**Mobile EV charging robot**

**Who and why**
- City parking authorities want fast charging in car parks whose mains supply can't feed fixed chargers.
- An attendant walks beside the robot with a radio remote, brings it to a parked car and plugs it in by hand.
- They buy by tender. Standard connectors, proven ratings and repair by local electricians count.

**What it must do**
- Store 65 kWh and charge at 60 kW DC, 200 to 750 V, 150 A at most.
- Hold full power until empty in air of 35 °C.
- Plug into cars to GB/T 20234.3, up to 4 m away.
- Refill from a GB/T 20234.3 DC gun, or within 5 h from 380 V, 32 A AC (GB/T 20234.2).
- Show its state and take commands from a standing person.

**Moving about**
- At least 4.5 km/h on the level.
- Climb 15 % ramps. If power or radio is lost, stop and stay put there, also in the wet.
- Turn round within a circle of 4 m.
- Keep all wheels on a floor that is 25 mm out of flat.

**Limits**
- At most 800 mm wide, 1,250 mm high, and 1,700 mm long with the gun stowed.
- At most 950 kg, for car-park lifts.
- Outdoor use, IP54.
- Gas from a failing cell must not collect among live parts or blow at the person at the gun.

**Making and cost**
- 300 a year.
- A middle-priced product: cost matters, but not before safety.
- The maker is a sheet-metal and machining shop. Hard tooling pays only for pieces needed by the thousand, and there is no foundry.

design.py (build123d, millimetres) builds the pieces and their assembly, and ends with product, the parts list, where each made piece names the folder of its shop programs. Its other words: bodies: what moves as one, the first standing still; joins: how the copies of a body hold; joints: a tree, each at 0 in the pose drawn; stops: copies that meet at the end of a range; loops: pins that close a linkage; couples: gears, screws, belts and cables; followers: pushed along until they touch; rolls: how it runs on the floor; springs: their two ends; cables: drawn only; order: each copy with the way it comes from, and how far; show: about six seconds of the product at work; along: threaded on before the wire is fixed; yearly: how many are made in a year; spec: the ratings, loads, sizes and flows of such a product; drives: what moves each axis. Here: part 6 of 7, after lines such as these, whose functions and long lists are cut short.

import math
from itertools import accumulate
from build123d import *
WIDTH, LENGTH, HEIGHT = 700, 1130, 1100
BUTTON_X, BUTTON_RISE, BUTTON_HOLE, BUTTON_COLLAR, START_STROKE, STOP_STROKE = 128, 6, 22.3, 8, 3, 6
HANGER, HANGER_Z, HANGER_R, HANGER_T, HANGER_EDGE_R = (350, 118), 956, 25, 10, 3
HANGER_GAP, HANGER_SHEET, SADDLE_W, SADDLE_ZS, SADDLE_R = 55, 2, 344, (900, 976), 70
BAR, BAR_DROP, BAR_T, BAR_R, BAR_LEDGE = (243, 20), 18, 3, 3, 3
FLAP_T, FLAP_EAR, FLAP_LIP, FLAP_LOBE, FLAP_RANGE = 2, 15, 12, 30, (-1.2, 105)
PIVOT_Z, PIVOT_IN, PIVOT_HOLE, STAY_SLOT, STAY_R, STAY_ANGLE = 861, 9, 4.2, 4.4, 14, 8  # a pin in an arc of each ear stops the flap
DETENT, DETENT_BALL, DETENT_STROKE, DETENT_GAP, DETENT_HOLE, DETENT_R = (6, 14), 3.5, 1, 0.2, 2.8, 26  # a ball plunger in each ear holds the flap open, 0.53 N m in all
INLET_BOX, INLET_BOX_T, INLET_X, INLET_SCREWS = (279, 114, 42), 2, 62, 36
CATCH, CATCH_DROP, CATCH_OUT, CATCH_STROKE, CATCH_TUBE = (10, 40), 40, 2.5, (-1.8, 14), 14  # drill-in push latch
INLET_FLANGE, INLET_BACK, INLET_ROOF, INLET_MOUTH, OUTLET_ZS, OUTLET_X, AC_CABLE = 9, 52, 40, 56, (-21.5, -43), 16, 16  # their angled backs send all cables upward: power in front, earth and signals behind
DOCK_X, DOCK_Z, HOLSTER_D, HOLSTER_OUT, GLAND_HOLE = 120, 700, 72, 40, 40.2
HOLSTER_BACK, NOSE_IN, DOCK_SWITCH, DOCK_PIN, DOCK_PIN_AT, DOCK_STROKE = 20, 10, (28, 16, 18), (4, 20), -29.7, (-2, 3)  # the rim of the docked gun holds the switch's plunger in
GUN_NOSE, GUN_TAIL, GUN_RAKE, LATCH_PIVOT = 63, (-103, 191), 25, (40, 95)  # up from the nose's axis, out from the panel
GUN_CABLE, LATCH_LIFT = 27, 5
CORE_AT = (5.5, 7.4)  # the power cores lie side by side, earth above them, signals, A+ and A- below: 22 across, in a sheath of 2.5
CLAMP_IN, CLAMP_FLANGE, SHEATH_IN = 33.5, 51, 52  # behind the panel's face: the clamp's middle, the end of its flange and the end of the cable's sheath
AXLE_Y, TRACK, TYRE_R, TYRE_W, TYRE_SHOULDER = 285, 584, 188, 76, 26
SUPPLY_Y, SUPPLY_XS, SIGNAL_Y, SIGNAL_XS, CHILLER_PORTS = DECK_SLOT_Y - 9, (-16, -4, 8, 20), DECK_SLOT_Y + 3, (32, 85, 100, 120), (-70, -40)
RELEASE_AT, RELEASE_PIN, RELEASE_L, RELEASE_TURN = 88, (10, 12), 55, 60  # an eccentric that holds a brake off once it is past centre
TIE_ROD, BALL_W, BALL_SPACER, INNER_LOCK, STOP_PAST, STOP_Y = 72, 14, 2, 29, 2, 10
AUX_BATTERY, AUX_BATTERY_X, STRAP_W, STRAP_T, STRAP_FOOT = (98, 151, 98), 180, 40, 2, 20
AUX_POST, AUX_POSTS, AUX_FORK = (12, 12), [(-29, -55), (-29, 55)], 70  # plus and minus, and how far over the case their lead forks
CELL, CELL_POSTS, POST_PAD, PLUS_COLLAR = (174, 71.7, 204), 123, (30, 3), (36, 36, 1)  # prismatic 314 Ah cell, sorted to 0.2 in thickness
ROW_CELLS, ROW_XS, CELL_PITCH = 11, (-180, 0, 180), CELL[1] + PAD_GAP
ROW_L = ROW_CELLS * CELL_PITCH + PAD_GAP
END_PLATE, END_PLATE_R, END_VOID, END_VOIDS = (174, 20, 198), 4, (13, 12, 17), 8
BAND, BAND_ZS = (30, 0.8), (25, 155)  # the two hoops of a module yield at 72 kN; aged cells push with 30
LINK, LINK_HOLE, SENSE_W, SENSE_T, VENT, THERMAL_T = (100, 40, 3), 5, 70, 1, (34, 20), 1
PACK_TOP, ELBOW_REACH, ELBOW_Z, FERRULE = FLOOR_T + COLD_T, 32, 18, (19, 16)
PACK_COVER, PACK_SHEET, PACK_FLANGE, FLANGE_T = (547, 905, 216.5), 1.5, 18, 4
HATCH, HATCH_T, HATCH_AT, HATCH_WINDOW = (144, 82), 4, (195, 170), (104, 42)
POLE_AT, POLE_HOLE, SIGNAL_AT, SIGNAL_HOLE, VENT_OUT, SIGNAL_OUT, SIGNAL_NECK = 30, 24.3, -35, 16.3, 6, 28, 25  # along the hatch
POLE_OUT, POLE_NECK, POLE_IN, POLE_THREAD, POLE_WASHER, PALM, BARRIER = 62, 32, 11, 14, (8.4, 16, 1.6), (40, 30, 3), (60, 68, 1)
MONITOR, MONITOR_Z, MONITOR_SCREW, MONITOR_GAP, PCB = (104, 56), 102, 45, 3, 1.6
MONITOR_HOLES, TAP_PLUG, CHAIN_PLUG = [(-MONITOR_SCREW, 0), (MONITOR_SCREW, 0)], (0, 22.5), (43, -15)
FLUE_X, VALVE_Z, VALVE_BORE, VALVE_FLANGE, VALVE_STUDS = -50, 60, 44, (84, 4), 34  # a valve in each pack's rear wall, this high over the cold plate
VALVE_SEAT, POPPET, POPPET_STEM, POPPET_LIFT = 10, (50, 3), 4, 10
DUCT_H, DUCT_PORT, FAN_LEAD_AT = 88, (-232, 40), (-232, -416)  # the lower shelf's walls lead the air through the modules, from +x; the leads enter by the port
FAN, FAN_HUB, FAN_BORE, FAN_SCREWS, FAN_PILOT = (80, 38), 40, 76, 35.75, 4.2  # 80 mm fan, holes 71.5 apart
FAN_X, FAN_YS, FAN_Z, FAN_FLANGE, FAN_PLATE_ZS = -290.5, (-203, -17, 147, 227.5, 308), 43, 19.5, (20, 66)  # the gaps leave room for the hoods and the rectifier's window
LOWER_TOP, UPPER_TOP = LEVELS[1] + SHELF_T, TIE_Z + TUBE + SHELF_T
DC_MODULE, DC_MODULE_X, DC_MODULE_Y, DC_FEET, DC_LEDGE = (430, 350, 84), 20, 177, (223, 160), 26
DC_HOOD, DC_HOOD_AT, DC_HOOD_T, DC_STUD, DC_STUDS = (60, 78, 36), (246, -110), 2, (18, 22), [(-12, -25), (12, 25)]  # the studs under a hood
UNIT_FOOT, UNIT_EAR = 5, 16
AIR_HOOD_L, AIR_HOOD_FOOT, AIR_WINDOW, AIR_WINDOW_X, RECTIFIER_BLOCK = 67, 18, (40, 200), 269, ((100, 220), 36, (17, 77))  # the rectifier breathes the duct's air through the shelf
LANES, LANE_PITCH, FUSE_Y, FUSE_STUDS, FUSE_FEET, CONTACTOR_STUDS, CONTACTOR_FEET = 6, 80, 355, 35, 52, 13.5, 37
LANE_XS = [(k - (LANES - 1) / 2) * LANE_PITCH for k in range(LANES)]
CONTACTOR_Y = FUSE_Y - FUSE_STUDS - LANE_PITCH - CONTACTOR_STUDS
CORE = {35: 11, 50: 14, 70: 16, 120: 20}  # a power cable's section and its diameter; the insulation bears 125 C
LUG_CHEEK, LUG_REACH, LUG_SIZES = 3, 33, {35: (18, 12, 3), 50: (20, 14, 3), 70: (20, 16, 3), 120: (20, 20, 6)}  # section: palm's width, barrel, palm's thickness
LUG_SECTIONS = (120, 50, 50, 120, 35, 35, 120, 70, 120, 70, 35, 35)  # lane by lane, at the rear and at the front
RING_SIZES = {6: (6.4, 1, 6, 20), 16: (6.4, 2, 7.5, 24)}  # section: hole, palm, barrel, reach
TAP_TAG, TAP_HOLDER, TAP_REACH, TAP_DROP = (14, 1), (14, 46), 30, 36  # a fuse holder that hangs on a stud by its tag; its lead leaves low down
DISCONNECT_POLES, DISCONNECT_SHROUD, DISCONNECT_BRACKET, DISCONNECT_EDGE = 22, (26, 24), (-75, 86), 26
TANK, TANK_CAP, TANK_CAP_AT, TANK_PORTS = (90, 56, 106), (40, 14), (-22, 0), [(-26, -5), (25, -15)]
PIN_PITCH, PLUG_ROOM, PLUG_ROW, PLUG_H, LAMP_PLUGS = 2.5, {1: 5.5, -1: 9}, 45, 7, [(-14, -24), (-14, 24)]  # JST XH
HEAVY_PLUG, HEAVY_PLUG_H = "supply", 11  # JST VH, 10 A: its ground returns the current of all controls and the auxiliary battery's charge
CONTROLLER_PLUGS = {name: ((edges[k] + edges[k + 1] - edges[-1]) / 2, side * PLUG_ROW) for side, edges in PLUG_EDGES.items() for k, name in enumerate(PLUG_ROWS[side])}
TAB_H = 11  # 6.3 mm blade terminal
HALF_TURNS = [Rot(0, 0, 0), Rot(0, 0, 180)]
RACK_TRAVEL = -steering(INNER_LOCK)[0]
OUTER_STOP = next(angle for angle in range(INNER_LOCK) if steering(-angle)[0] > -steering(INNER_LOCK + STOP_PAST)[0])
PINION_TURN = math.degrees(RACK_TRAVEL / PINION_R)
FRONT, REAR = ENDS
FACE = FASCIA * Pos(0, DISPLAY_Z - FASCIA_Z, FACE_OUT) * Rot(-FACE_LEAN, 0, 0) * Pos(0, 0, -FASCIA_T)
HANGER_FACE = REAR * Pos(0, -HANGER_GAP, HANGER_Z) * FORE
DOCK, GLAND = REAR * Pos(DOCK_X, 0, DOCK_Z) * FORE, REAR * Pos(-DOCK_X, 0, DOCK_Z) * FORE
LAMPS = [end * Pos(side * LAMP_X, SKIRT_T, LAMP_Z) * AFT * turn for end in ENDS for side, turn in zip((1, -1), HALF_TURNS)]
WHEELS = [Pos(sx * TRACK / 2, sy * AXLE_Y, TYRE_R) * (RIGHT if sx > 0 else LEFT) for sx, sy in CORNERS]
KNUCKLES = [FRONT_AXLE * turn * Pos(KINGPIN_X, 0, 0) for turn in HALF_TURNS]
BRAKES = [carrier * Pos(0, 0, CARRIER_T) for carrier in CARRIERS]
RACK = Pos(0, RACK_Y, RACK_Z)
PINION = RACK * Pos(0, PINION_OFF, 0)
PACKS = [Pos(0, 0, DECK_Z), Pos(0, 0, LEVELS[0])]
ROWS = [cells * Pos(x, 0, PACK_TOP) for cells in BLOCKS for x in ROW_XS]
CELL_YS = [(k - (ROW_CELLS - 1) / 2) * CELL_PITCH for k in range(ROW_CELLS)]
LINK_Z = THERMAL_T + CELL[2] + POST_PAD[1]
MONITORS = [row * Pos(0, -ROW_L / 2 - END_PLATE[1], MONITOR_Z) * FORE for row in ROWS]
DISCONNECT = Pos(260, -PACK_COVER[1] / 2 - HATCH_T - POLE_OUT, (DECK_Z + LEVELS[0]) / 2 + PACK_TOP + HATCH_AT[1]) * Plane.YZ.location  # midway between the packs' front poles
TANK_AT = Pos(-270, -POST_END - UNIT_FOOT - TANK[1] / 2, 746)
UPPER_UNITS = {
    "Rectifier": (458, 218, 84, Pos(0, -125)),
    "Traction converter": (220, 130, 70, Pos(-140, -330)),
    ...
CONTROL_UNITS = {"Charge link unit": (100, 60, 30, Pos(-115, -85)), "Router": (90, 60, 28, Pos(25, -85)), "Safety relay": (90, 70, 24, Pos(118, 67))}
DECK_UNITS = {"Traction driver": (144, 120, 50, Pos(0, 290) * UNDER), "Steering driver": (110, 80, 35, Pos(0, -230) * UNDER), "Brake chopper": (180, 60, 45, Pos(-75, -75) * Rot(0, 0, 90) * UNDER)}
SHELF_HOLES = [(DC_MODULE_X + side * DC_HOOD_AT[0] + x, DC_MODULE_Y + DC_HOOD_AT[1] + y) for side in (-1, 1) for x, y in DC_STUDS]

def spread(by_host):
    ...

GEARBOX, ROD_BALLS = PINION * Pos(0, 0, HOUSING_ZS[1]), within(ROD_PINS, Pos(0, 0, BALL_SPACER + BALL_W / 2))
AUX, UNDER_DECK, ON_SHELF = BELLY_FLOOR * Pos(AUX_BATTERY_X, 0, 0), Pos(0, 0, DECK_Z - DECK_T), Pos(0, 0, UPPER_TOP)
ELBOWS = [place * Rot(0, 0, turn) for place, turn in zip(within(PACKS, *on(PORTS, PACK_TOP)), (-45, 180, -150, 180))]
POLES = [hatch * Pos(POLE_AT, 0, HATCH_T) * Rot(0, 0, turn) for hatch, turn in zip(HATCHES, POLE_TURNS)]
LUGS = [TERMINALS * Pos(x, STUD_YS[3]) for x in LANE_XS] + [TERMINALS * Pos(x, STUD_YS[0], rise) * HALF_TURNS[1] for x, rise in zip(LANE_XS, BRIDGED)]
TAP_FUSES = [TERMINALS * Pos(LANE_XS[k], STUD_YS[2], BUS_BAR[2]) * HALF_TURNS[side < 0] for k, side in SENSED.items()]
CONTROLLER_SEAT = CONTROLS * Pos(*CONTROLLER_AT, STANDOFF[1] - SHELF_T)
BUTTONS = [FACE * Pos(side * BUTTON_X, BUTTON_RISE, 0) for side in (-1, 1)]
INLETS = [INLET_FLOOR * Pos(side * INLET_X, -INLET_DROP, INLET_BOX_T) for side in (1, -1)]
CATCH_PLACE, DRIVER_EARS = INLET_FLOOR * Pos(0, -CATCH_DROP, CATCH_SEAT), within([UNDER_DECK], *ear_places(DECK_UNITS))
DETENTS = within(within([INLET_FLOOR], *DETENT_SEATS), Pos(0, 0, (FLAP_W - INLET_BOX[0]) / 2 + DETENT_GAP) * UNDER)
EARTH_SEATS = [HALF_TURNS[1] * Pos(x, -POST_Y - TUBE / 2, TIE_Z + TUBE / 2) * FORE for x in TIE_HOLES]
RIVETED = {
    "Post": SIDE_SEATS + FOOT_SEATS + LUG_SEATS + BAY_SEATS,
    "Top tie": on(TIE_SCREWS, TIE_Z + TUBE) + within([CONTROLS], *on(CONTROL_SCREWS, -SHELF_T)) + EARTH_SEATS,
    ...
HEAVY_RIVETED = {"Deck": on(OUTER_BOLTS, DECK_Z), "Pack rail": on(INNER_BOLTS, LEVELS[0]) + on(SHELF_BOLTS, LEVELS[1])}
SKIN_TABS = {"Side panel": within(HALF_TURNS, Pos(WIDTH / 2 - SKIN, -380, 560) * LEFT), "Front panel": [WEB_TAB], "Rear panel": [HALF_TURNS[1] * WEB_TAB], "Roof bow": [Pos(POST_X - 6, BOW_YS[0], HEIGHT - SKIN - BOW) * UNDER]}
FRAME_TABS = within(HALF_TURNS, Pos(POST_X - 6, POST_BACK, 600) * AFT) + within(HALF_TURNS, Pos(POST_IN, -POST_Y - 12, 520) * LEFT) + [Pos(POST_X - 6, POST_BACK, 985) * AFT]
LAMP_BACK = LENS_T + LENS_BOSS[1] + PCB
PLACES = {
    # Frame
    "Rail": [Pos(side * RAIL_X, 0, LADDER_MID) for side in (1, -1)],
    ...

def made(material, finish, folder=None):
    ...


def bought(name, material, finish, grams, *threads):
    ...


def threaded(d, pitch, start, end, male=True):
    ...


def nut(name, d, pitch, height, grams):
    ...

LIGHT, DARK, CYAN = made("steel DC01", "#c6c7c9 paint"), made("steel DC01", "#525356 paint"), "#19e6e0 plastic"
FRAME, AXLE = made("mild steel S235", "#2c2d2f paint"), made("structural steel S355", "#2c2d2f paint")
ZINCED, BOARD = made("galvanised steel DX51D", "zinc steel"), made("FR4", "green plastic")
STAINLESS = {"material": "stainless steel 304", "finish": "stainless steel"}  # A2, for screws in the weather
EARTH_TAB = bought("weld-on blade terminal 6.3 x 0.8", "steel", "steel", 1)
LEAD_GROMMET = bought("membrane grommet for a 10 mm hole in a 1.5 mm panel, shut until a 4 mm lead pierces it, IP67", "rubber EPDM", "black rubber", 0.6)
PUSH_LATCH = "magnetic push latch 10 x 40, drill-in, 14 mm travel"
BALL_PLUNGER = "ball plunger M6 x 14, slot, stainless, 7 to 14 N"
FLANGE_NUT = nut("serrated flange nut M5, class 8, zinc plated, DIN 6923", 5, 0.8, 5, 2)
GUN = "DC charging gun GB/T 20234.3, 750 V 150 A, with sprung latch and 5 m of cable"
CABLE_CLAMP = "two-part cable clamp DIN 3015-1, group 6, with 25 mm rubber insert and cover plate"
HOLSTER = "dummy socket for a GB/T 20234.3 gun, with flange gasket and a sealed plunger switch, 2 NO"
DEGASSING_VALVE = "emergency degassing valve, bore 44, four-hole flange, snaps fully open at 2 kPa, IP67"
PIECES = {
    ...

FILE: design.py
    "Catch tube": made("mild steel S235", LIGHT["finish"]),
    "Flap catch": bought(PUSH_LATCH, "pom", "grey plastic", 2.6),
    "Catch plunger": bought(PUSH_LATCH, "pom", "white plastic", 2.1),
    "Flap": LIGHT,
    "Pin nut": {"bought": "CLINCH M4"},
    "Flap pin": {"bought": "ISO4762 M4x10"} | STAINLESS,
    "Detent nut": {"bought": "CLINCH M6"},
    "Detent": bought(BALL_PLUNGER, "stainless steel 303", "stainless steel", 2.4, threaded(6, 1, (0, 0, -DETENT[1]), (0, 0, 0))),
    "Detent ball": bought(BALL_PLUNGER, "stainless steel 420", "stainless steel", 0.2),
    "Backing plate": LIGHT,
    "Holster": bought(HOLSTER, "PA6", "black plastic", 185),
    "Holster plunger": bought(HOLSTER, "pom", "white plastic", 0.4),
    "Holster stud": {"bought": "STUD M5x15"},
    "Holster nut": FLANGE_NUT,
    "Gland": bought("nylon cable gland M40 with strain relief, for cables of 22 to 32 mm, IP68", "PA6", "black plastic", 62, threaded(40, 1.5, (0, 0, 0), (0, 0, -18))),
    "Gland nut": nut("hex lock nut M40x1.5, 46 across flats, 5 high", 40, 1.5, 5, 24),
    "Gun": bought(GUN, "PA6 V0", "#232325 plastic", 1500),
    "Gun latch": bought(GUN, "aluminium", "#232325 plastic", 25),
    # Skin
    "End screw": {"bought": "ISO7380 M6x16"},
    "Roof": DARK,
    "Roof bow": made("mild steel S235", DARK["finish"]),
    "Cap band": DARK,
    "Cap lug": DARK,
    "Cap screw": {"bought": "ISO7380 M6x16"},
    "Side seal": bought("self-adhesive lip seal 3 x 18, EPDM, 1,240 long", "rubber EPDM", "black rubber", 75),
    "End seal": bought("self-adhesive lip seal 3 x 18, EPDM, 523 long", "rubber EPDM", "black rubber", 32),
    "Side panel": LIGHT,
    "Skin tab": EARTH_TAB,
    "Side sponge": bought("self-adhesive EPDM sponge strip 12 x 5, closed cell, 1,240 long", "foam", "black rubber", 11),
    "End sponge": bought("self-adhesive EPDM sponge strip 12 x 5, closed cell, 531 long", "foam", "black rubber", 5),
    "Seam seal": bought("self-adhesive angle lip seal 10 x 12, EPDM, 590 long", "rubber EPDM", "black rubber", 36),
    "Filter tray": ZINCED,
    "Duct gasket": bought("self-adhesive EPDM sponge strip 6 x 3, closed cell, 1,610 long", "foam", "black rubber", 4),
    "Tray screw": {"bought": "ISO7380 M6x16"},
    "Filter baffle": ZINCED,
    "Filter mat": bought("filter mat G3, 721 x 161 x 25, washable", "foam", "#77787b plastic", 60),
    "Tray gasket": bought("self-adhesive EPDM sponge strip 8 x 3, closed cell, 1,770 long", "foam", "black rubber", 6),
    "Side screw": {"bought": "ISO7380 M6x16"} | STAINLESS,
    "Skirt end": DARK,
    "Skirt corner right": DARK,
    "Skirt corner left": DARK,
    "Edge tube": made("mild steel S235", DARK["finish"]),
    "Skirt bracket right": made("mild steel S235", DARK["finish"]),
    "Skirt bracket left": made("mild steel S235", DARK["finish"]),
    "Infill": made("steel DC01", "#6c6d70 paint"),
    "Infill bracket": made("mild steel S235", "#6c6d70 paint"),
    "Skirt screw": {"bought": "ISO7380 M6x16"},
    "Lamp lens": made("PC", CYAN),
    "Lamp board": made("FR4", "white plastic"),
    "Lamp screw": {"bought": "TAPPING 2.9x9.5"},
    "Lamp cover": made("PC", "black plastic"),
    "Lamp grommet": LEAD_GROMMET,
    # The gun cable's clamp
    "Clamp nut": {"bought": "CLINCH M6"},
    "Clamp half": bought(CABLE_CLAMP, "PA6", "black plastic", 40),
    "Clamp insert": bought(CABLE_CLAMP, "rubber EPDM", "black rubber", 19),
    "Clamp plate": bought(CABLE_CLAMP, "steel", "zinc steel", 59),
    "Clamp screw": {"bought": "ISO4762 M6x80"},
    # Emergency degassing
    "Valve stud": {"bought": "STUD M5x12"},
    "Degassing valve": bought(DEGASSING_VALVE, "aluminium", "aluminium", 70),
    "Valve poppet": bought(DEGASSING_VALVE, "aluminium", "aluminium", 16),
    "Valve ring": bought("O-ring 52 x 2, silicone", "silicone", "red rubber", 0.6),
    "Valve nut": FLANGE_NUT,
    "Flue gasket": bought("self-adhesive silicone sponge gasket 58 x 78 x 10, watertight, flame retardant", "foam", "grey rubber", 7),
    "Flue": FRAME,
    "Flue socket": FRAME,
    "Flue cap": FRAME,
}


def of(*names, part=(0, 1)):
    """The names of the copies of these pieces; part (k, n) takes the k-th of n equal shares of each."""
    k, n = part
    return [f"{name}-{i + 1}" for name in names for i in range(k * len(PLACES[name]) // n, (k + 1) * len(PLACES[name]) // n)]


def place_of(copy):
    name, number = copy.rsplit("-", 1)
    return PLACES[name][int(number) - 1]


def xyz(place, *offset):
    return [round(v, 2) for v in (place * Pos(*offset or (0, 0, 0))).position]


def nearest(copy, other, drop=0):
    return sorted(of(other), key=lambda mate: (place_of(copy).position - Vector(0, 0, drop) - place_of(mate).position).length)


def join(name, other, how, count=1, drop=0):
    """Joins each copy of a piece to the nearest copies of another, whose origin lies lower by drop."""
    return [[copy, mate, how] for copy in of(name) for mate in nearest(copy, other, drop)[:count]]


def join_hosts(name, by_host, how):
    hosts = [host for host, places in by_host.items() for _ in places]
    return [[copy, nearest(copy, host)[0], how] for copy, host in zip(of(name), hosts)]

# Screws of axles, steering and flap that have no lock nut are set with threadlocker, which is not listed
# Clinch nuts, studs and standoffs are pressed in and lock by the sheet that flows into their undercut, which is not drawn
JOINS = [
    *join_hosts("Rivet nut", RIVETED, "crimp"), *join_hosts("Heavy rivet nut", HEAVY_RIVETED, "crimp"), *join_hosts("Skin tab", SKIN_TABS, "weld"), *join("Frame tab", "Post", "weld"),
    *join("Arm hanger", "Rail", "weld"), *join("Arm hanger", "Cross member", "weld"), *join("Hanger eye", "Arm hanger", "weld"), *join("Arm bush", "Hanger eye", "press"), *join("Driver stud", "Deck", "press"),
    *join("Rail", "Cross member", "weld", 2), *join("Outrigger", "Rail", "weld"), *join("Spring pad", "Rail", "weld"),
    *[pair for name in ("Rail", "Cross member", "Outrigger", "Post", "Sill") for pair in join(name, "Deck", "weld")],
    *join("Deck seal", "Deck", "glue"), *join("Post", "Sill", "weld"), *join("Post", "Top tie", "weld"), *join("Pack rail", "Post", "weld", 2),
    *[[stop, nearest(stop, host)[0], "weld"] for k, host in enumerate(("Deck", "Pack rail")) for stop in of("Pack stop", part=(k, 2))],
    *[pair for name in ("Beam cap", "Beam sleeve", "Upper fork", "Lower fork", "Tow eye") for pair in join(name, "Front beam", "weld")],
    *join("Kingpin bush", "Knuckle", "press"), *join("Rack bush", "Rack housing", "press"), *join("Pinion bush", "Rack housing", "press"), *join("Rack clip", "Bellows", "clamp"),
    *join("Bearing cup", "Hub", "press"), *join("Hub seal", "Hub", "press"), *join("Hub cap", "Hub", "press"), *join("Wheel cover", "Rim", "snap"),
    *join("Tyre", "Rim", "glue"), *join("Spring foot", "Spring rubber", "glue"), *join("Spring head", "Spring rubber", "glue"),
    *join("Cold floor", "Cold plate", "stir"), *join("Pack cover", "Cover flange", "weld", 1, PACK_COVER[2]), *join("Hatch stud", "Pack cover", "press"),
    *join("Thermal pad", "Cold plate", "glue"), *join("Cell", "Thermal pad", "glue"), *join("Cell pad", "Cell", "glue"),  # self-adhesive pads; the pack is what is exchanged
    *join("Module band", "End plate", "clamp", 2, BAND_ZS[1] / 2), *join("Sensing strip", "Cell", "glue", 3, LINK_Z),
    *join("Lid liner", "Pack cover", "glue"), *join("Lid pad", "Cell", "glue", 2, LINK_Z),
    *join("Valve stud", "Pack cover", "press", 1, VALVE_Z - PACK_COVER[2]), *join("Flue gasket", "Degassing valve", "glue"),
    *join("Flue socket", "Flue", "weld"), *join("Flue cap", "Flue", "weld"), *join("Flue", "Deck", "weld"), *join("Flue", "Cross member", "weld"),  # MIG; tight all round at sockets, caps and deck
    *join("Pole barrier", "Module band", "glue"), *join("Cell link", "Cell", "weld", 2, LINK_Z), *join("Row link", "Cell", "weld", 2, LINK_Z),
    *[pair for name, sheet in (("Belly nut", "Belly tray"), ("Module nut", "Lower shelf"), ("Shelf nut", "Upper shelf"), ("Control nut", "Control plate"), ("Pin nut", "Inlet box"), ("Detent nut", "Inlet box"), ("Clamp nut", "Backing plate"), ("Lid nut", "Switch box"), ("Fan plate nut", "Fan plate")) for pair in join(name, sheet, "press")],
    *join("Holster stud", "Backing plate", "press"), *join("Standoff", "Control plate", "press"), *join("Fascia stud", "Fascia surround", "press"), *join("Fascia surround", "Front panel", "weld"), *join("Splash guard", "Fascia", "glue"), *join("Black panel", "Fascia", "glue"), *join("Display", "Black panel", "glue"),
    *[pair for name in ("Hanger saddle", "Inlet box", "Backing plate") for pair in join(name, "Rear panel", "weld")],
    *join("Catch tube", "Inlet box", "weld"), *join("Flap catch", "Catch tube", "press"), *join("Hanger plate", "Hanger saddle", "weld"), *join("LED strip", "Hanger plate", "glue"), *join("Light bar", "Hanger cover", "glue"),
    *join("Roof", "Cap band", "weld"), *join("Cap lug", "Cap band", "weld"), *join("Roof bow", "Roof", "weld"), *join("Side seal", "Cap band", "glue"), *join("End seal", "Cap band", "glue"),
    *[pair for name in ("Skirt end", "Skirt corner right", "Skirt corner left") for pair in join(name, "Edge tube", "weld")],
    *join("Belly hanger", "Belly tray", "weld"), *join("Edge guard", "Belly hanger", "snap"), *join("Skirt bracket right", "Skirt end", "weld"), *join("Skirt bracket left", "Skirt end", "weld"),
    *join("Infill bracket", "Infill", "weld"), *join("Lamp lens", "Skirt end", "glue"),
    *join("Lamp cover", "Lamp lens", "glue"), *join("Lamp grommet", "Lamp cover", "snap"), *join("Hole plug", "Rear panel", "snap"), *join("Bar grommet", "Rear panel", "snap"),
    *join("Gap seal", "Charging module", "glue"), *join("Middle seal", "Charging module", "glue"), *join("Wall seal", "Upper shelf", "glue"), *join("Top seal", "Upper shelf", "glue"), *join("Duct gasket", "Filter tray", "glue"),
    *join("Fascia gasket", "Front panel", "glue"), *join("Side sponge", "Side panel", "glue"), *join("Tray gasket", "Side panel", "glue"),
    *[[seal, panel, "glue"] for k, panel in enumerate(of("Front panel", "Rear panel")) for seal in of("End sponge", "Seam seal", part=(k, 2))],
]

# ---- Motion ----
HANDS = ("right", "left")  # as seen from the screen end
BODIES = {"frame": [], "pinion": of("Pinion", "Pinion key", "Steering shaft"), "rack": of("Rack", "Inner ball", "Bellows", "Rack clip") + of("Ball bolt", "Ball spacer")[::2], "flap": of("Flap"), "catch": of("Catch plunger"),
          "gun": of("Gun"), "holster switch": of("Holster plunger"), "gun latch": of("Gun latch"), "start": of("Start cap"), "stop": of("Stop head")}
INTO_FACE = [round(v, 4) for v in Plane(FACE).z_dir * -1]
JOINTS = [
    {"name": "steering", "type": "hinge", "on": "frame", "moves": "pinion", "at": xyz(PINION), "axis": [0, 0, 1], "range": [-round(PINION_TURN), round(PINION_TURN)]},
    {"name": "rack", "type": "slide", "on": "frame", "moves": "rack", "at": xyz(RACK), "axis": [1, 0, 0], "range": [-math.ceil(RACK_TRAVEL), math.ceil(RACK_TRAVEL)]},
    {"name": "flap", "type": "hinge", "on": "frame", "moves": "flap", "at": xyz(REAR, 0, PIVOT_IN, PIVOT_Z), "axis": [1, 0, 0], "range": list(FLAP_RANGE), "holds_by": ["Detent ball-1", "Flap-1"]},  # shut, it lies on the catch's magnet
    {"name": "catch", "type": "slide", "on": "frame", "moves": "catch", "at": xyz(CATCH_PLACE), "axis": [0, 1, 0], "range": list(CATCH_STROKE)},
    {"name": "start", "type": "slide", "on": "frame", "moves": "start", "at": xyz(BUTTONS[0]), "axis": INTO_FACE, "range": [0, START_STROKE], "holds_by": ["Start button-1", "Start cap-1"]},
    {"name": "stop", "type": "slide", "on": "frame", "moves": "stop", "at": xyz(BUTTONS[1]), "axis": INTO_FACE, "range": [0, STOP_STROKE], "holds_by": ["Stop button-1", "Stop head-1"]},
    {"name": "gun", "type": "slide", "on": "frame", "moves": "gun", "at": xyz(DOCK), "axis": [0, 1, 0], "range": [0, HOLSTER_OUT + 20], "comes_out": True, "after": {"gun latch": LATCH_LIFT}},
    {"name": "gun latch", "type": "hinge", "on": "gun", "moves": "gun latch", "at": xyz(DOCK, 0, *LATCH_PIVOT), "axis": [-1, 0, 0], "range": [0, LATCH_LIFT], "holds_by": ["Gun-1", "Gun latch-1"]},
    {"name": "holster switch", "type": "slide", "on": "frame", "moves": "holster switch", "at": xyz(place_of("Holster plunger-1")), "axis": [0, 1, 0], "range": list(DOCK_STROKE)},
]
LOOPS = []
for k, hand in enumerate(HANDS):
    side = (k, 2)
    BODIES[f"{hand} knuckle"] = of("Knuckle", "Kingpin bush", "Thrust seat", "Arm screw", "Brake carrier", "Carrier screw", "Front brake", "Brake screw", "Bearing cone", "Spindle washer", "Spindle nut", "Outer ball", part=side) + of(f"Steering arm {hand}") + of("Ball bolt", "Ball spacer", part=side)[1::2]
    BODIES[f"{hand} tie rod"] = of("Inner rod end", "Outer rod end", "Toe nut", part=side)
    BODIES[f"front {hand} wheel"] = of("Hub", "Bearing cup", "Hub seal", "Hub cap", "Brake disc", part=side) + of("Tyre", "Rim", "Wheel bolt", "Wheel cover", part=(k, 4))
    BODIES[f"rear {hand} wheel"] = of("Half shaft", "Axle bearing inner", part=side) + of("Tyre", "Rim", "Wheel bolt", "Wheel cover", part=(k + 2, 4))
    BODIES[f"{hand} detent"] = of("Detent ball", part=(1 - k, 2))
    JOINTS += [
        {"name": f"{hand} detent", "type": "slide", "on": "frame", "moves": f"{hand} detent", "at": xyz(DETENTS[1 - k]), "axis": [(-1) ** k, 0, 0], "range": [DETENT_GAP - DETENT_STROKE, DETENT_GAP]},
        {"name": f"{hand} kingpin", "type": "hinge", "on": "frame", "moves": f"{hand} knuckle", "at": xyz(KNUCKLES[k]), "axis": [0, 0, 1], "range": sorted((-1) ** k * angle for angle in (-OUTER_STOP, INNER_LOCK + STOP_PAST))},
        {"name": f"{hand} tie rod", "type": "hinge", "on": "rack", "moves": f"{hand} tie rod", "at": xyz(ROD_BALLS[2 * k]), "axis": [0, 0, 1], "range": [-25, 25]},  # ball ends that only swing level
        {"name": f"front {hand} wheel", "type": "hinge", "on": f"{hand} knuckle", "moves": f"front {hand} wheel", "at": xyz(WHEELS[k]), "axis": [1, 0, 0]},
        {"name": f"rear {hand} wheel", "type": "hinge", "on": "frame", "moves": f"rear {hand} wheel", "at": xyz(WHEELS[k + 2]), "axis": [1, 0, 0]},
    ]
    LOOPS.append({"between": [f"{hand} tie rod", f"{hand} knuckle"], "at": xyz(ROD_BALLS[2 * k + 1]), "axis": [0, 0, 1]})
for name, carrier, brake, lever in zip((*HANDS, "rear"), ("right knuckle", "left knuckle", "frame"), of("Front brake", "Parking brake"), of("Release lever", "Parking lever")):
    BODIES[f"{name} release"] = [lever]
    JOINTS.append({"name": f"{name} release", "type": "hinge", "on": carrier, "moves": f"{name} release", "at": xyz(place_of(lever)), "axis": [1 if name == "right" else -1, 0, 0], "range": [0, RELEASE_TURN], "holds_by": [brake, lever]})
for name, valve, poppet in zip(("lower poppet", "upper poppet"), of("Degassing valve"), of("Valve poppet")):
    BODIES[name] = [poppet]
    JOINTS.append({"name": name, "type": "slide", "on": "frame", "moves": name, "at": xyz(place_of(poppet)), "axis": [0, 1, 0], "range": [0, POPPET_LIFT], "holds_by": [valve, poppet]})


# ---- Order of assembly ----
X, Y, Z, BACK_X, BACK_Y, BACK_Z = (1, 0, 0), (0, 1, 0), (0, 0, 1), (-1, 0, 0), (0, -1, 0), (0, 0, -1)


def heading(copy, way):
    place = place_of(copy)
    return [round(v, 4) for v in (place * Pos(*way)).position - place.position]


def put(copies, travel=30, way=Z):
    """Steps for copies that come from the given way in their own coordinates; those that come the same way share a step."""
    copies = of(copies) if isinstance(copies, str) else copies
    ways = dict.fromkeys(tuple(heading(copy, way)) for copy in copies)
    return [{"put": [copy for copy in copies if tuple(heading(copy, way)) == w], "from": list(w), "travel": travel} for w in ways]


def unit(copies, way, travel):
    """One step for the parts of a bought unit, or for a group."""
    return [{"put": copies, "from": list(way), "travel": travel}]


def aside(name, first, steps, way, travel):
    """A group that is built on the bench and then fitted."""
    return [{"group": name, "steps": [{"put": first}, *steps]}, *unit([f"@{name}"], way, travel)]


def knuckle_steps(k):
    mine, out = lambda *names: of(*names, part=(k, 2)), (X, BACK_X)[k]
    (inner_cup, outer_cup), (inner_cone, outer_cone) = mine("Bearing cup"), mine("Bearing cone")
    return [
        *aside(f"{HANDS[k]} knuckle", mine("Knuckle"), [*put(mine("Kingpin bush")), *put(f"Steering arm {HANDS[k]}", 20, BACK_Z), *put(mine("Arm screw")), *unit(mine("Thrust seat", "Thrust washer"), Z, 20), *put(mine("Kingpin shim")[:1], 10)], out, 120),
        *put(mine("Kingpin"), 140), *put(mine("Kingpin shim")[1:]), *put(mine("Kingpin washer")), *put(mine("Kingpin nut")), *put(mine("Ball spacer"), 10),
        *put(mine("Brake carrier"), 90), *put(mine("Carrier screw")), *unit(mine("Front brake", "Brake disc", "Release lever"), out, 90), *put(mine("Brake screw"), 50),
        # Both cups are pressed in while the hub stands on the anvil; the outer cone slides onto the spindle after the hub
        *aside(f"{HANDS[k]} hub", mine("Hub"), [*put([outer_cup]), *put([inner_cup, inner_cone]), *put(mine("Hub seal"), 20, BACK_Z)], out, 90),
        *put([outer_cone], 40), *put(mine("Spindle washer")), *put(mine("Spindle nut")), *put(mine("Hub cap")),
        *aside(f"{HANDS[k]} tie rod", mine("Inner rod end", "Inner ball"), [*put(mine("Toe nut"), 30, BACK_Z), *unit(mine("Outer rod end", "Outer ball"), out, 30)], Z, 25),
    ]


def module_steps(k):
    mine = lambda name: of(name, part=(k, len(ROWS)))
    return aside(f"module {k + 1}", mine("Cell"), [
        *put(mine("Cell pad"), 210, Y), *put(mine("End plate"), 30, BACK_Y), *put(mine("Module band"), 200), *put(mine("Cell link"), 10),
        *put(mine("Monitor spacer"), 10), *put(mine("Cell monitor"), 10), *put(mine("Monitor screw"), 15)], Z, 230)


def hatch_steps(pack, end):
    mine, fittings = lambda *names: of(*names, part=(2 * pack + end, 4)), of(*[("Minus pole", "Signal socket"), ("Pack pole", "Pack vent")][end], part=(pack, 2))
    return aside(f"hatch {2 * pack + end + 1}", mine("Pack hatch"), [*put(fittings, 20), *put(mine("Pole nut", "Fitting nut"), 15), *put(mine("Hatch ring"), 15),
                                                                     *put(mine("Strap palm"), 10), *put(mine("Pole washer"), 10), *put(mine("Pole bolt"), 20)], heading(*mine("Pack hatch"), Z), 30)


def pack_steps(k):
    mine = lambda *names: of(*names, part=(k, 2))
    return [*aside(f"pack {k + 1}", mine("Cold plate"), [
        *put(mine("Cold floor"), 10, BACK_Z), *put(mine("Coolant elbow"), 15), *put(mine("Thermal pad"), 10), *[step for row in range(3) for step in module_steps(3 * k + row)],
        *put(mine("Module bolt"), 220), *put(mine("Row link"), 10), *put(mine("Sensing strip", "Pole barrier", "Lid pad"), 10), *put(mine("Pack ring"), 230),
        *aside(f"pack cover {k + 1}", mine("Pack cover"), [*put(mine("Hatch stud", "Valve stud"), 20, BACK_Z), *put(mine("Cover flange"), 20, BACK_Z), *put(mine("Lid liner"), 230)], Z, 230), *put(mine("Cover screw"), 20),
        *hatch_steps(k, 0), *hatch_steps(k, 1), *put(mine("Hatch nut"), 15),
        *aside(f"valve {k + 1}", mine("Degassing valve", "Valve poppet"), put(mine("Valve ring"), 20, BACK_Z), Y, 30), *put(mine("Valve nut"), 15), *put(mine("Flue gasket"), 20)], BACK_Y, 1100),
        *put(mine("Pack bolt"))]


def skirt_steps(k):
    mine, out, across = lambda *names: of(*names, part=(k, 2)), (BACK_Y, Y)[k], (X, BACK_X)[k]
    return [
        *aside(f"skirt {k + 1}", mine("Edge tube"), [*put(mine("Skirt end"), 20), *put(mine("Skirt corner right", "Skirt corner left"), 20), *put(mine("Skirt bracket right", "Skirt bracket left"), 20, Y),
                                                     *put(mine("Lamp lens"), 20), *put(mine("Lamp board"), 20, BACK_Z), *put(mine("Lamp screw"), 15), *put(mine("Lamp cover"), 30), *put(mine("Lamp grommet"), 10)], out, 260),
        *aside(f"infill {k + 1}", mine("Infill"), put(mine("Infill bracket"), 20, Y), across, 120),
    ]


def end_seal_steps(k):
    return [*put(of("End sponge", part=(k, 2)), 20, Y), *put(of("Seam seal", part=(k, 2)), 15, X)]


def side_steps(k):
    mine = lambda name: of(name, part=(k, 2))
    return aside(f"side {k + 1}", mine("Side panel"), [*put([f"Skin tab-{k + 1}"], 10), *put(mine("Side sponge"), 30, BACK_Z), *put(mine("Tray gasket"), 20, BACK_Z)], (X, BACK_X)[k], 100)


ORDER = [
    {"put": of("Rail")}, *put("Cross member", 30, BACK_Y), *put("Outrigger", 30, X), *put("Spring pad", 20, BACK_Z), *put("Deck"),
    *aside("flue", of("Flue"), [*put("Flue socket", 20), *put("Flue cap", 10)], Z, 120),
    *put("Post"), *put("Sill", 50, X), *put("Top tie", 70), *put("Pack rail", 50, X), *put("Pack stop", 20, Y), *put("Arm hanger", 20, BACK_Z), *put("Hanger eye", 60), *put("Frame tab", 10),
    *put("Rivet nut", 15), *put("Heavy rivet nut", 20), *put("Driver stud", 20, BACK_Z), *put("Arm bush", 70),
    *[step for k in range(4) for step in unit(of("Spring foot", "Spring rubber", "Spring head", part=(k, 4)), BACK_Z, 30)], *put("Spring bolt"), *put("Deck seal", 20, BACK_Z),
    *put(of(*DECK_UNITS), 180), *put("Driver nut", 180), *put("Radius arm", 70, BACK_Z), *put("Pivot bolt", 100), *put("Pivot nut", 20),
    *skirt_steps(0), *skirt_steps(1), *put("Skirt screw", 240),
    *aside("front axle", of("Front beam"), [
        *put("Beam sleeve", 50), *put("Beam cap", 20), *put("Upper fork", 20), *put("Lower fork", 20, BACK_Z), *put("Tow eye", 50, BACK_Y),
        *[step for k in range(2) for step in aside(f"stop {k + 1}", of("Stop screw", part=(k, 2)), put(of("Stop nut", part=(k, 2)), 20, BACK_Z), (X, BACK_X)[k], 20)],
        *aside("steering gear", of("Rack housing"), [
            *put("Rack bush"), *put("Pinion bush", 80, BACK_Z), *put("Rack", 200, X), *put("Rack yoke", 60, BACK_Z), *put("Yoke spring", 50, BACK_Z), *put("Yoke plug"),
            *put("Housing clip", 110), *put("Bellows", 110), *put("Rack clip", 50),
            *aside("steering motor", of("Steering motor", "Steering shaft"), [*put("Pinion key", 10), *put("Pinion", 40, BACK_Z)], Z, 80), *put("Gearbox screw", 110)], Y, 170),
        *put("Housing bolt", 60), *knuckle_steps(0), *knuckle_steps(1), *put("Ball bolt")], BACK_Z, 110),
    *aside("belly", of("Belly tray"), [*put("Belly nut", 10), *put("Belly hanger", 20, BACK_Y), *put("Edge guard", 10), *put("Chiller", 260), *put("Auxiliary battery", 260), *put("Battery strap", 260), *put("Belly unit screw", 15)], BACK_Z, 200), *put("Belly screw", 20),
    *unit(of("Transaxle", "Half shaft", "Axle bearing outer", "Axle bearing inner", "Axle seal", "Traction motor", "Parking brake", "Parking lever", "Motor encoder"), BACK_Z, 110), *put("Axle bolt"),
    *[step for k in range(4) for step in unit(of("Tyre", "Rim", part=(k, 4)), heading(f"Tyre-{k + 1}", Z), 100)], *put("Wheel bolt"), *put("Wheel cover", 30, BACK_Z),
    *pack_steps(0), *pack_steps(1),
    *aside("lower shelf", of("Lower shelf"), [
        *put("Module nut", 10), *aside("fan wall", of("Fan plate"), [*put("Fan plate nut", 10), *put("Exhaust fan", 10), *put("Fan screw", 20)], Z, 100), *put("Fan plate screw", 15), *put(of("Grommet")[-1:], 10)], Z, 130), *put("Shelf bolt", 20),
    *[step for k in range(2) for step in aside(f"charging module {k + 1}", of("Charging module", part=(k, 2)), put(of("Gap seal", part=(k, 2)) + of("Middle seal")[k:], 10), Z, 120)],
    *put("Module screw", 15), *put(of("Front output hood", "Front input hood", "Rear output hood", "Rear input hood")),
    *aside("upper shelf", of("Upper shelf"), put(of("Shelf nut", "Wall seal"), 10) + put("Top seal", 10), Z, 30), *put("Shelf screw", 20), *put(of(*UPPER_UNITS)), *put("Unit screw", 15), *put("Air hood"), *put("Hood screw", 15),
    *aside("switch box", of("Switch box"), put("Lid nut", 10), Z, 30), *put(of("Grommet")[:-1], 10),
    *put(of("Contactor", "Pack fuse", "Line fuse", "Shunt"), 120), *put("Switchgear screw", 15), *put("Bus bar", 60), *put(of("Cable lug", "Branch lug", "Inlet lug", "Output lug", "Tap fuse"), 60), *put("Terminal nut", 20), *put("Switch lid", 30, BACK_Z), *put("Lid screw", 15),
    *put(of("Earth lug", "Heavy earth lug"), 10), *put("Earth screw", 20),
    *aside("controls", of("Control plate"), [*put("Standoff", 15, BACK_Z), *put("Control nut", 10), *put("Controller", 20), *put("Controller screw", 15), *put(of(*CONTROL_UNITS), 20), *put("Control screw", 15)], BACK_Y, 60), *put("Plate screw", 20),
    *aside("disconnect", of("Disconnect bracket"), [*put("Disconnect nut", 10), *put("Service disconnect"), *put("Disconnect screw", 15)], BACK_Y, 80), *put("Header tank", 80, BACK_Y), *put("Bay screw", 20),
    *aside("screen end", of("Front panel"), [
        *put(["Skin tab-3"], 10), *aside("surround", of("Fascia surround"), put("Fascia stud", 20, BACK_Z), Y, 90), *put("Fascia gasket", 20, BACK_Z), *end_seal_steps(0),
        *aside("fascia", of("Fascia"), [*put("Splash guard", 60, BACK_Z), *put("Black panel", 90, BACK_Z), *put("Display", 90, BACK_Z), *unit(of("Start button", "Start cap"), heading("Display-1", Z), 50),
                                        *unit(of("Stop button", "Stop head"), heading("Display-1", Z), 50), *put("Button nut", 50)], Y, 170), *put("Fascia nut", 15)], BACK_Y, 100),
    *aside("cable end", of("Rear panel"), [
        *put(["Skin tab-4"], 10), *put("Hanger saddle", 20), *put("Hanger plate", 20), *aside("inlet box", of("Inlet box"), [*put("Pin nut", 10), *put("Detent nut", 10), *put("Catch tube", 50)], BACK_Y, 40), *aside("dock", of("Backing plate"), [*put("Holster stud", 20, BACK_Z), *put("Clamp nut", 10)], BACK_Y, 20),
        *end_seal_steps(1), *put("LED strip", 10), *put("Hanger cover", 20), *put("Hanger screw", 70), *put(of("Hole plug", "Bar grommet"), 10),
        *put("Light bar", 10), *put(of("DC inlet", "AC inlet"), 40, BACK_Z), *put("Inlet screw", 50), *unit(of("Flap catch", "Catch plunger"), Y, 50),
        {"put": of("Flap"), "turn": {"at": xyz(REAR, 0, PIVOT_IN, PIVOT_Z), "axis": list(X), "angle": 45}, "from": [0, 0.8, -0.6], "travel": 60}, *put("Flap pin", 15),
        *put(of("Detent", "Detent ball"), 20, BACK_Z), *unit(of("Holster", "Holster plunger"), BACK_Y, 60), *put("Holster nut", 15), *put("Gland"), *put("Gland nut"),
        *put(["Clamp half-1"]), *unit(of("Clamp insert"), BACK_X, 30), *put(["Clamp half-2"], 30, BACK_Z), *put("Clamp plate"), *put("Clamp screw", 85)], Y, 100),
    *put("End screw", 20),
    *aside("cap", of("Cap band"), [*put("Roof", 20), *put("Roof bow", 100, BACK_Z), *put(["Skin tab-5"], 10), *put("Cap lug", 70, BACK_Y), *put("Side seal", 30, BACK_Z), *put("End seal", 30, BACK_Z)], Z, 140), *put("Cap screw", 20),
    *[step for k in range(2) for step in aside(f"filter tray {k + 1}", of("Filter tray", part=(k, 2)), put(of("Duct gasket", part=(k, 2)), 10, BACK_Z), (X, BACK_X)[k], 50)],
    *put("Tray screw", 40), *put("Filter baffle", 50, BACK_Z), *put("Filter mat", 50),
    *side_steps(0), *side_steps(1),
    *put("Side screw", 20), *put("Gun", 70),
    {"put": of("Gun latch"), "turn": {"at": xyz(DOCK, 0, *LATCH_PIVOT), "axis": list(BACK_X), "angle": LATCH_LIFT}, "from": list(Z), "travel": 20},  # the latch rides in lifted, and drops into its notch
]

# ---- Cables and hoses except for the gun's ----
def cable(d, finish, *corners):
    """Runs straight from corner to corner, and rounds each one by a little over three diameters."""
    points = [Vector(p) for p in corners]
    ways = [(b - a).normalized() for a, b in zip(points, points[1:])]
    stations = [(points[0], ways[0])]
    for point, before, after in zip(points[1:], ways, ways[1:]):
        reach = 3.05 * d * math.tan(math.radians(before.get_angle(after)) / 2)
        stations += [(point - before * reach, before), (point + after * reach, after)]
    stations.append((points[-1], ways[-1]))
    return {"d": d, "finish": finish, "through": [["frame", [round(v, 2) for v in p], [round(v, 4) for v in w]] for p, w in stations]}


def pole(k, out=0):
    return xyz(POLES[k], POLE_NECK + out, 0, POLE_OUT)


def lug(k):
    return xyz(LUGS[k], 0, LUG_REACH, LUG_SIZES[LUG_SECTIONS[k]][1] / 2)


def ring_end(place, section, out=0):
    """The mouth of a ring terminal, or a point in line with it."""
    barrel, reach = RING_SIZES[section][2:]
    return xyz(place, 0, -reach - out, barrel / 2 + 0.4)


def plug(name, out):
    """The top of one of the controller's sockets, and the corner at y = out in front of it."""
    x, y, z = xyz(CONTROLLER_SEAT, *CONTROLLER_PLUGS[name], PCB + (HEAVY_PLUG_H if name == HEAVY_PLUG else PLUG_H))
    return (x, y, z), (x, out, z)


def lamp_plug(k, i):
    return [xyz(LAMPS[k], *LAMP_PLUGS[i], LAMP_BACK + PLUG_H + out) for out in (0, 26)]


def pack_plug(k, rise, out):
    """Where a lead leaves a pack's signal plug, and a corner in line with it."""
    return [xyz(PLACES["Signal socket"][k], -SIGNAL_NECK - reach, rise, SIGNAL_OUT) for reach in (0, out)]


def outlet(k, side, row, z):
    """Where a cable leaves an inlet's angled back, and the corner above it at the height z."""
    x, y, mouth = xyz(INLETS[k], -side * OUTLET_X, INLET_MOUTH, OUTLET_ZS[row])
    return (x, y, mouth), (x, y, z)


def inlet_lead(k, x, z):
    """From the refill link unit to an inlet: its pilots and thermistors, and at the DC inlet CAN, A+ and A- too."""
    end, corner = outlet(k, (-1) ** k, 1, z)
    return cable(6, GREY, (x, 400, 998), (x, 415, 998), (x + 36, 450, 998), (x + 36, 486, 998), (x + 36, 486, z), (corner[0] - 60, 486, z), corner, end)


ORANGE, RED, BLACK, GREY, BLUE = "orange rubber", "red rubber", "black rubber", "grey plastic", "blue rubber"
POLE_X, EARTH_GREEN = HATCH_AT[0] + POLE_AT, "#7fae2a rubber"
RISER_Y, STUD_Z = 502, LOWER_TOP + DC_LEDGE + DC_STUD[1] / 2  # the plane of the risers; the height of the modules' studs
MODULE_BACK, FAN_LOOM_X, FAN_LOOM_Z = DC_MODULE_X - DC_MODULE[0] / 2, -237, 965
DIP_Z, FLOOR_Z, LOOM_X = 320, 348, -303  # under the cross member, between the rails, along the upper shelf's edge


def riser(k, *start):
    """Up the rear bay into lane k of the switch box."""
    return cable(CORE[LUG_SECTIONS[k]], ORANGE, *start, (LANE_XS[k], RISER_Y, 970), (LANE_XS[k], RISER_Y, lug(k)[2]), lug(k))


def series_link(k, side):
    """From a pack's front pole to its terminal on the service disconnect."""
    corner, end = pole(k, 108), xyz(DISCONNECT, 0, side * DISCONNECT_POLES, -DISCONNECT_SHROUD[1])
    return cable(CORE[120], ORANGE, pole(k), corner, (*corner[:2], end[2]), end)


def gun_core(across, up, out=0):
    """Where a core leaves the gun cable's sheath behind the clamp, or a point in line with it."""
    return DOCK_X + across * CORE_AT[0], LENGTH / 2 - SHEATH_IN - out, DOCK_Z + up * CORE_AT[1]


def drop(k, turn_y, hole):
    """From the switch box through the shelf to a stud of the rear charging module."""
    x, y, z = lug(k)
    return cable(CORE[LUG_SECTIONS[k]], ORANGE, (x, y, z), (x, turn_y, z), (*SHELF_HOLES[hole], z), (*SHELF_HOLES[hole], STUD_Z + DC_STUD[1] / 2))


def strap(end):
    """A flat laminated strap, 40 x 3, from a pack's last cell to its pole; its loop lets the hatch come out 80 for the spanner."""
    down, up, top, loop = -ROW_L / 2 - END_PLATE[1] - BAND[1] - BARRIER[2] - PALM[2] / 2, POLE_IN + PALM[2] / 2 - HATCH_T - PACK_COVER[1] / 2, LINK_Z + PALM[2] / 2, 136
    way = [(ROW_XS[2] + CELL_POSTS / 2, CELL_YS[0], top), (POLE_X, down, top), (POLE_X, down, loop), (POLE_X, up, loop), (POLE_X, up, HATCH_AT[1] - PALM[1] / 2)]
    return cable(PALM[2], ORANGE, *[xyz(end, x, y, PACK_TOP + z) for x, y, z in way])


def sense(k, side, *end):
    """A double insulated lead from a tap's fuse, between the contactors and out through the switch box's front."""
    x, y, z = xyz(TAP_FUSES[k], TAP_REACH, 0, -TAP_DROP)
    aisle = x + side * 7
    return cable(4, ORANGE, (x, y - TAP_HOLDER[0] / 2, z), (x, y - 20, z), (aisle, y - 50, z), (aisle, 150, z), *end)


def supply(k, finish, *end):
    """48 V from the traction converter down through the deck."""
    x, start = SUPPLY_XS[k], (-92, -80, -68, -44)[k]
    return cable(9, finish, (start, -395, 1032), (start, SUPPLY_Y, 1032), (start, SUPPLY_Y, 940), (x, SUPPLY_Y, 800), (x, SUPPLY_Y, DIP_Z), (x, -440, DIP_Z), *end)


def downward(k, d, name, z, *end):
    """From the controller through the deck, and down to z."""
    return cable(d, GREY, *plug(name, SIGNAL_Y), (SIGNAL_XS[k], SIGNAL_Y, 700), (SIGNAL_XS[k], SIGNAL_Y, z), *end)


def battery_fork(across, up):
    """Where the battery's two-core lead leaves its sheath, midway over the posts, or a point in line with it."""
    return xyz(AUX, AUX_POSTS[0][0], across, AUX_BATTERY[2] + AUX_FORK + up)


def battery_core(k, finish):
    """From that fork to one post of the auxiliary battery."""
    return cable(2, finish, *[battery_fork(2 * k - 1, up) for up in (0, -10)], *[xyz(AUX, *AUX_POSTS[k], AUX_BATTERY[2] + AUX_POST[1] + up) for up in (20, 0)])


def upward(name, d, z, y, *end):
    top, corner = plug(name, -515)
    return cable(d, GREY, top, corner, (*corner[:2], z), (corner[0], y, z), *end)


def brake_lead(k):
    """From the steering driver to a front brake; it crosses over the kingpin, so steering only bends it."""
    side, seat = (-1) ** k, xyz(BRAKES[k], -RELEASE_AT, 0, 0)
    way = [((45, -190, 368), (45, -160, 368), (45, -160, 326)), ((-38, -190, 368), (-38, -160, 368), (-38, -160, 326))][k]
    lead = cable(5, BLACK, *way, (side * 150, -176, 326), (side * 178, -196, 326), (side * 178, -AXLE_Y, 326), (side * 200, -AXLE_Y, seat[2]), seat)
    lead["through"][-1][0] = f"{HANDS[k]} knuckle"
    return lead


def elbow(k, out=0):
    return xyz(ELBOWS[k], ELBOW_REACH + out, 0, ELBOW_Z)


def tank_port(k, z=None):
    """The end of one of the header tank's ports, or the point under it at the height z."""
    x, y, end = xyz(TANK_AT, *TANK_PORTS[k], -FERRULE[1])
    return x, y, z or end


def tap(row, k):
    """From the link between cells k and k + 1 to the ribbon beside it; it starts with a fusible link."""
    side, y = -(-1) ** (row % len(ROW_XS) + k), min(max(CELL_YS[0] + (k + 0.5) * CELL_PITCH, CELL_YS[0]), CELL_YS[-1])
    return cable(1, GREY, *[xyz(ROWS[row], side * x, y, z) for x, z in ((50, LINK_Z + LINK[2] + 0.6), (38, LINK_Z + LINK[2] + 0.6), (RIBBON_X, 208.5))])

def fan_plug(k, side):
    """One of the two sockets that chain an exhaust fan to its neighbours, and the corner behind it."""
    return [(x, FAN_YS[k] + side * 26, FAN_LOOM_Z) for x in (FAN_X + FAN[1], FAN_LOOM_X)]


def chain_plug(k, side):
    """The top of a cell monitor's chain socket, and the corner in front of it."""
    return [xyz(MONITORS[k], side * CHAIN_PLUG[0], CHAIN_PLUG[1], out) for out in (10.5, 20)]


RIBBON_X, RIBBON_Y = 26, -440
CHAIN_ENDS = ((0, -1, [(0, -40, 114, 20), (2, -22, 114, 20), (2, -22, 68, 10), (2, -22, 68, 25.5)]), (2, 1, [(2, -18, 5, 20), (2, -18, 45, 10), (2, -18, 68, 10), (2, -18, 68, 25.5)]))  # monitor and side; monitors and places on them
POWER = [
    riser(0, pole(3), pole(3, 25)), riser(3, pole(0), pole(0, 22), *[(x, 490, 620) for x in (-115, 15)], (15, RISER_Y, 890)),  # minus passes over the signal plug, then between packs and flue
    *[series_link(k, side) for k, side in ((1, -1), (2, 1))],
    *[strap(pack * turn) for pack in PACKS for turn in HALF_TURNS],
    *[riser(k, *outlet(0, side, 0, 895)) for k, side in ((1, -1), (2, 1))],
    *[riser(k, gun_core(side, 0), gun_core(side, 0, 36), (*gun_core(side, 0, 36)[:2], z)) for k, side, z in ((4, -1, 900), (5, 1, 770))],
    cable(AC_CABLE, ORANGE, *outlet(1, 0, 0, 890), (INLET_X, 535, 950), (INLET_X, 535, 1025), (297, 535, 1025), (297, 2, 1025), (RECTIFIER_BLOCK[0][1], 2, 1025)),
    drop(6, 159, 1), drop(8, 100, 0), drop(10, 100, 2), drop(11, 141, 3),
    *[cable(CORE[70 if x < 0 else 35], ORANGE, (x, y - DC_STUD[0] / 2, STUD_Z), (x, y + DC_STUD[0] / 2 - 2 * DC_MODULE_Y, STUD_Z)) for x, y in SHELF_HOLES],
    # From the bus bars to the branch fuses, and from those to rectifier, converters, gun supply, insulation monitor and precharge unit
    cable(CORE[70], ORANGE, lug(7), (-120, 137, lug(7)[2]), (-120, 105, 1025), (-120, 75, 1025)), cable(CORE[70], ORANGE, lug(9), (40, 145, lug(9)[2]), (40, 64, 1028), (-15, 64, 1028)),
    *[cable(CORE[35], ORANGE, (-15, y, 1025), (x, y, 1025), (x + 45, y - 30, 1025), (RECTIFIER_BLOCK[0][0], y - 30, 1025)) for x, y in ((15, 24), (20, 40))],
    *[cable(7, ORANGE, (x, 15, 1015), (x, -8, 1015), (x, -8, 1071), (*end[:2], 1071), end) for x, end in ((-125, (-125, -285, 1048)), (-110, (-110, -285, 1048)), (-40, (150, -277, 1028)))],
    cable(6, ORANGE, (-15, 52, 995), (183, 52, 995)), cable(5, ORANGE, (-15, 66, 1002), (15, 66, 1002), (35, 78, 1002), (65, 78, 1002)), cable(4, ORANGE, (-90, 75, 998), (-90, 84, 998)),
    sense(0, 1, (-163, 126, 1014), (-163, 100, 1002), (-130, 100, 1002)), sense(2, 1, (135, 132, 1003), (135, 115, 1003)), sense(3, -1, (145, 128, 1003), (145, 115, 1003)),
    cable(4, ORANGE, *[xyz(TAP_FUSES[1], x, y, -TAP_DROP) for x, y in ((TAP_REACH, TAP_HOLDER[0] / 2), (TAP_REACH, FUSE_STUDS), (LANE_PITCH - 20, FUSE_STUDS))]),  # the DC inlet's voltage, to its shunt
    *[supply(k, finish, (x, -380, FLOOR_Z), (x, 160, FLOOR_Z), (x, 200, 370), (x, 230, 370)) for k, finish, x in ((0, RED, -28), (1, BLACK, -16))],
    supply(2, BLACK, (8, -340, 380), (8, -270, 380)), supply(3, BLACK, (20, -380, FLOOR_Z), (20, 20, FLOOR_Z + 3), (20, 20, 322)),
    *[cable(7, finish, (x, 230, 378), (x, 15, 378)) for finish, x in ((RED, -64), (BLACK, -56))],  # to the braking chopper
    cable(4, BLACK, *[(FAN_LEAD_AT[0], y, z) for y, z in ((-395, 993), (FAN_LEAD_AT[1], 993), (FAN_LEAD_AT[1], 924))], (FAN_LOOM_X, -370, 924), (FAN_LOOM_X, -338, 924), (FAN_LOOM_X, -338, FAN_LOOM_Z), *fan_plug(0, -1)[::-1]),
    *[cable(4, BLACK, *fan_plug(k, 1), *way, *fan_plug(k + 1, -1)[::-1]) for k, way in enumerate(([], [(-222, 32, FAN_LOOM_Z), (-222, 52, FAN_LOOM_Z), (FAN_LOOM_X, 85, FAN_LOOM_Z)], [], []))],
    *[cable(9, BLACK, (x, 350, 372), (x, 443, 372), (x, 443, 249)) for x in (42, 53, 64)], cable(8, BLACK, (45, -270, 380), (45, -410, 380), (40, -410, 260), (40, -358.5, 260)), brake_lead(0), brake_lead(1),
]
EARTHS = [
    cable(7, EARTH_GREEN, gun_core(0, 1), gun_core(0, 1, 23), (*gun_core(0, 1, 23)[:2], 850), *[ring_end(EARTH_SEATS[0], 16, out) for out in (25, 0)]),
    *[cable(d, EARTH_GREEN, *outlet(k, side, 1, 890), *[ring_end(seat, section, out) for out in (25, 0)]) for k, side, d, section, seat in ((1, 1, 5, 6, EARTH_SEATS[1]), (0, -1, 7, 16, EARTH_SEATS[2]))],
    cable(2, EARTH_GREEN, (155, 90, 1003), (166, 90, 1003), (166, 90, UPPER_TOP + 2 * UNIT_FOOT)),  # the insulation monitor's, to its screw
    *[cable(3, EARTH_GREEN, *[xyz(skin, 0, 0, TAB_H + out) for out in (0, 12)], xyz(turn, *slack), *[xyz(frame, 0, 0, TAB_H + out) for out in (16, 0)])
      for skin, frame, turn, slack in zip(spread(SKIN_TABS), FRAME_TABS, HALF_TURNS * 3, [(324, -290, 520)] * 2 + [(240, -498, 480)] * 2 + [(322, -380, 1040)])],
]
SIGNALS = [
    upward("supply", 6, 1060, -415, (100, -415, 1060), (100, -300, 1060), (100, -300, 1028)),
    upward("switch box", 8, 1003, -408, (LOOM_X, -408, 1003), (LOOM_X, 135, 1003), (-4, 135, 1005), (-4, 200, 1005), (-16, 210, 1005)),
    upward("converters", 5, 1013, -418, (LOOM_X, -418, 1013), (LOOM_X, -251, 1013), (-215, -251, 1013), (-215, -234, 1013)),
    upward("refill", 6, 1021, -428, (LOOM_X, -428, 1021), (LOOM_X, 190, 1021), (-272, 260, 996), (-272, 300, 996)),
    inlet_lead(0, -282, 916), inlet_lead(1, -262, 928),
    upward("feedback", 6, 993, -440, (LOOM_X, -440, 993), (LOOM_X, 132, 993), (-80, 132, 993), (-80, 158, 1006), (-80, 200, 1000), (-66, 213, 1000)),
    upward("holster", 5, 1052, -448, (LOOM_X, -448, 1052), (LOOM_X, 538, 1052), (-170, 538, 1052), *[xyz(DOCK, x, DOCK_PIN_AT, -27) for x in (50, DOCK_SWITCH[0] / 2)]),
    upward("traction", 5, 1013, -395), upward("remote", 6, 1048, -440, (255, -440, 1048), (255, -315, 1048), (255, -315, 1008)),
    upward("light bar", 4, 1029, -440, (LOOM_X, -440, 1029), (LOOM_X, 530, 1029), (0, 530, 1029), (0, 530, HANGER_Z - BAR_DROP), xyz(HANGER_FACE, 0, -BAR_DROP, HANGER_SHEET)),
    upward("fire", 5, 1000, -485, (25, -455, 1000), (25, -422, 1000)), cable(4, GREY, (59, -392, 1000), (95, -392, 1000)),
    cable(5, GREY, *plug("modules", -515), (-228, -515, 924), (-228, -338, 924), (MODULE_BACK, -338, 924)),
    cable(5, GREY, *[(MODULE_BACK - out, y, 960) for out, y in ((0, -16), (20, -16), (20, 16), (0, 16))]),
    cable(4, GREY, (75, 115, 1003), (75, 132, 1003), (5, 132, 1011), (5, 200, 1011), (16, 210, 1011)), cable(4, GREY, (155, 105, 995), (183, 105, 995)),
    cable(4, GREY, (-50, 112, 996), (4, 112, 996), (4, 150, 1004), (4, 205, 1004), (14, 214, 1004)),
    *[cable(6, GREY, (x + reach, y, 1007), (x + LANE_PITCH - reach, y, 1007)) for x in LANE_XS[:-1] for y, reach in [(CONTACTOR_Y, 29)]],
    cable(4, GREY, (-20, FUSE_Y, 1008), (20, FUSE_Y, 1008)), cable(4, GREY, (55, 251, 1008), (72, 280, 1008), (72, 322, 1008), (60, 342, 1008)), cable(4, GREY, (215, 251, 1008), (232, 280, 1008), (232, 322, 1008), (220, 342, 1008)),
    cable(6, GREY, (-150, -504, 775), (-150, -525, 775), (-190, -525, 830), (-190, -525, 1042), (-190, -455, 1042), (LOOM_X, -455, 1042), (LOOM_X, 548, 1042), (165, 548, 1042), (165, 548, 800), (165, 486, 688), gun_core(0, -1, 27), gun_core(0, -1)),
    *[cable(3.5, GREY, (215 + gap, 122, 994), (215 + gap, 146 - gap, 994), (262 + gap, 146 - gap, 994), (262 + gap, 425, 994), (225 + gap, 490, 994), (225 + gap, 490, 664 - gap),
            (*gun_core(side, -1, 14)[:2], 664 - gap), gun_core(side, -1, 14), gun_core(side, -1)) for side, gap in ((1, -2), (-1, 2))],  # the gun's A+ and A-
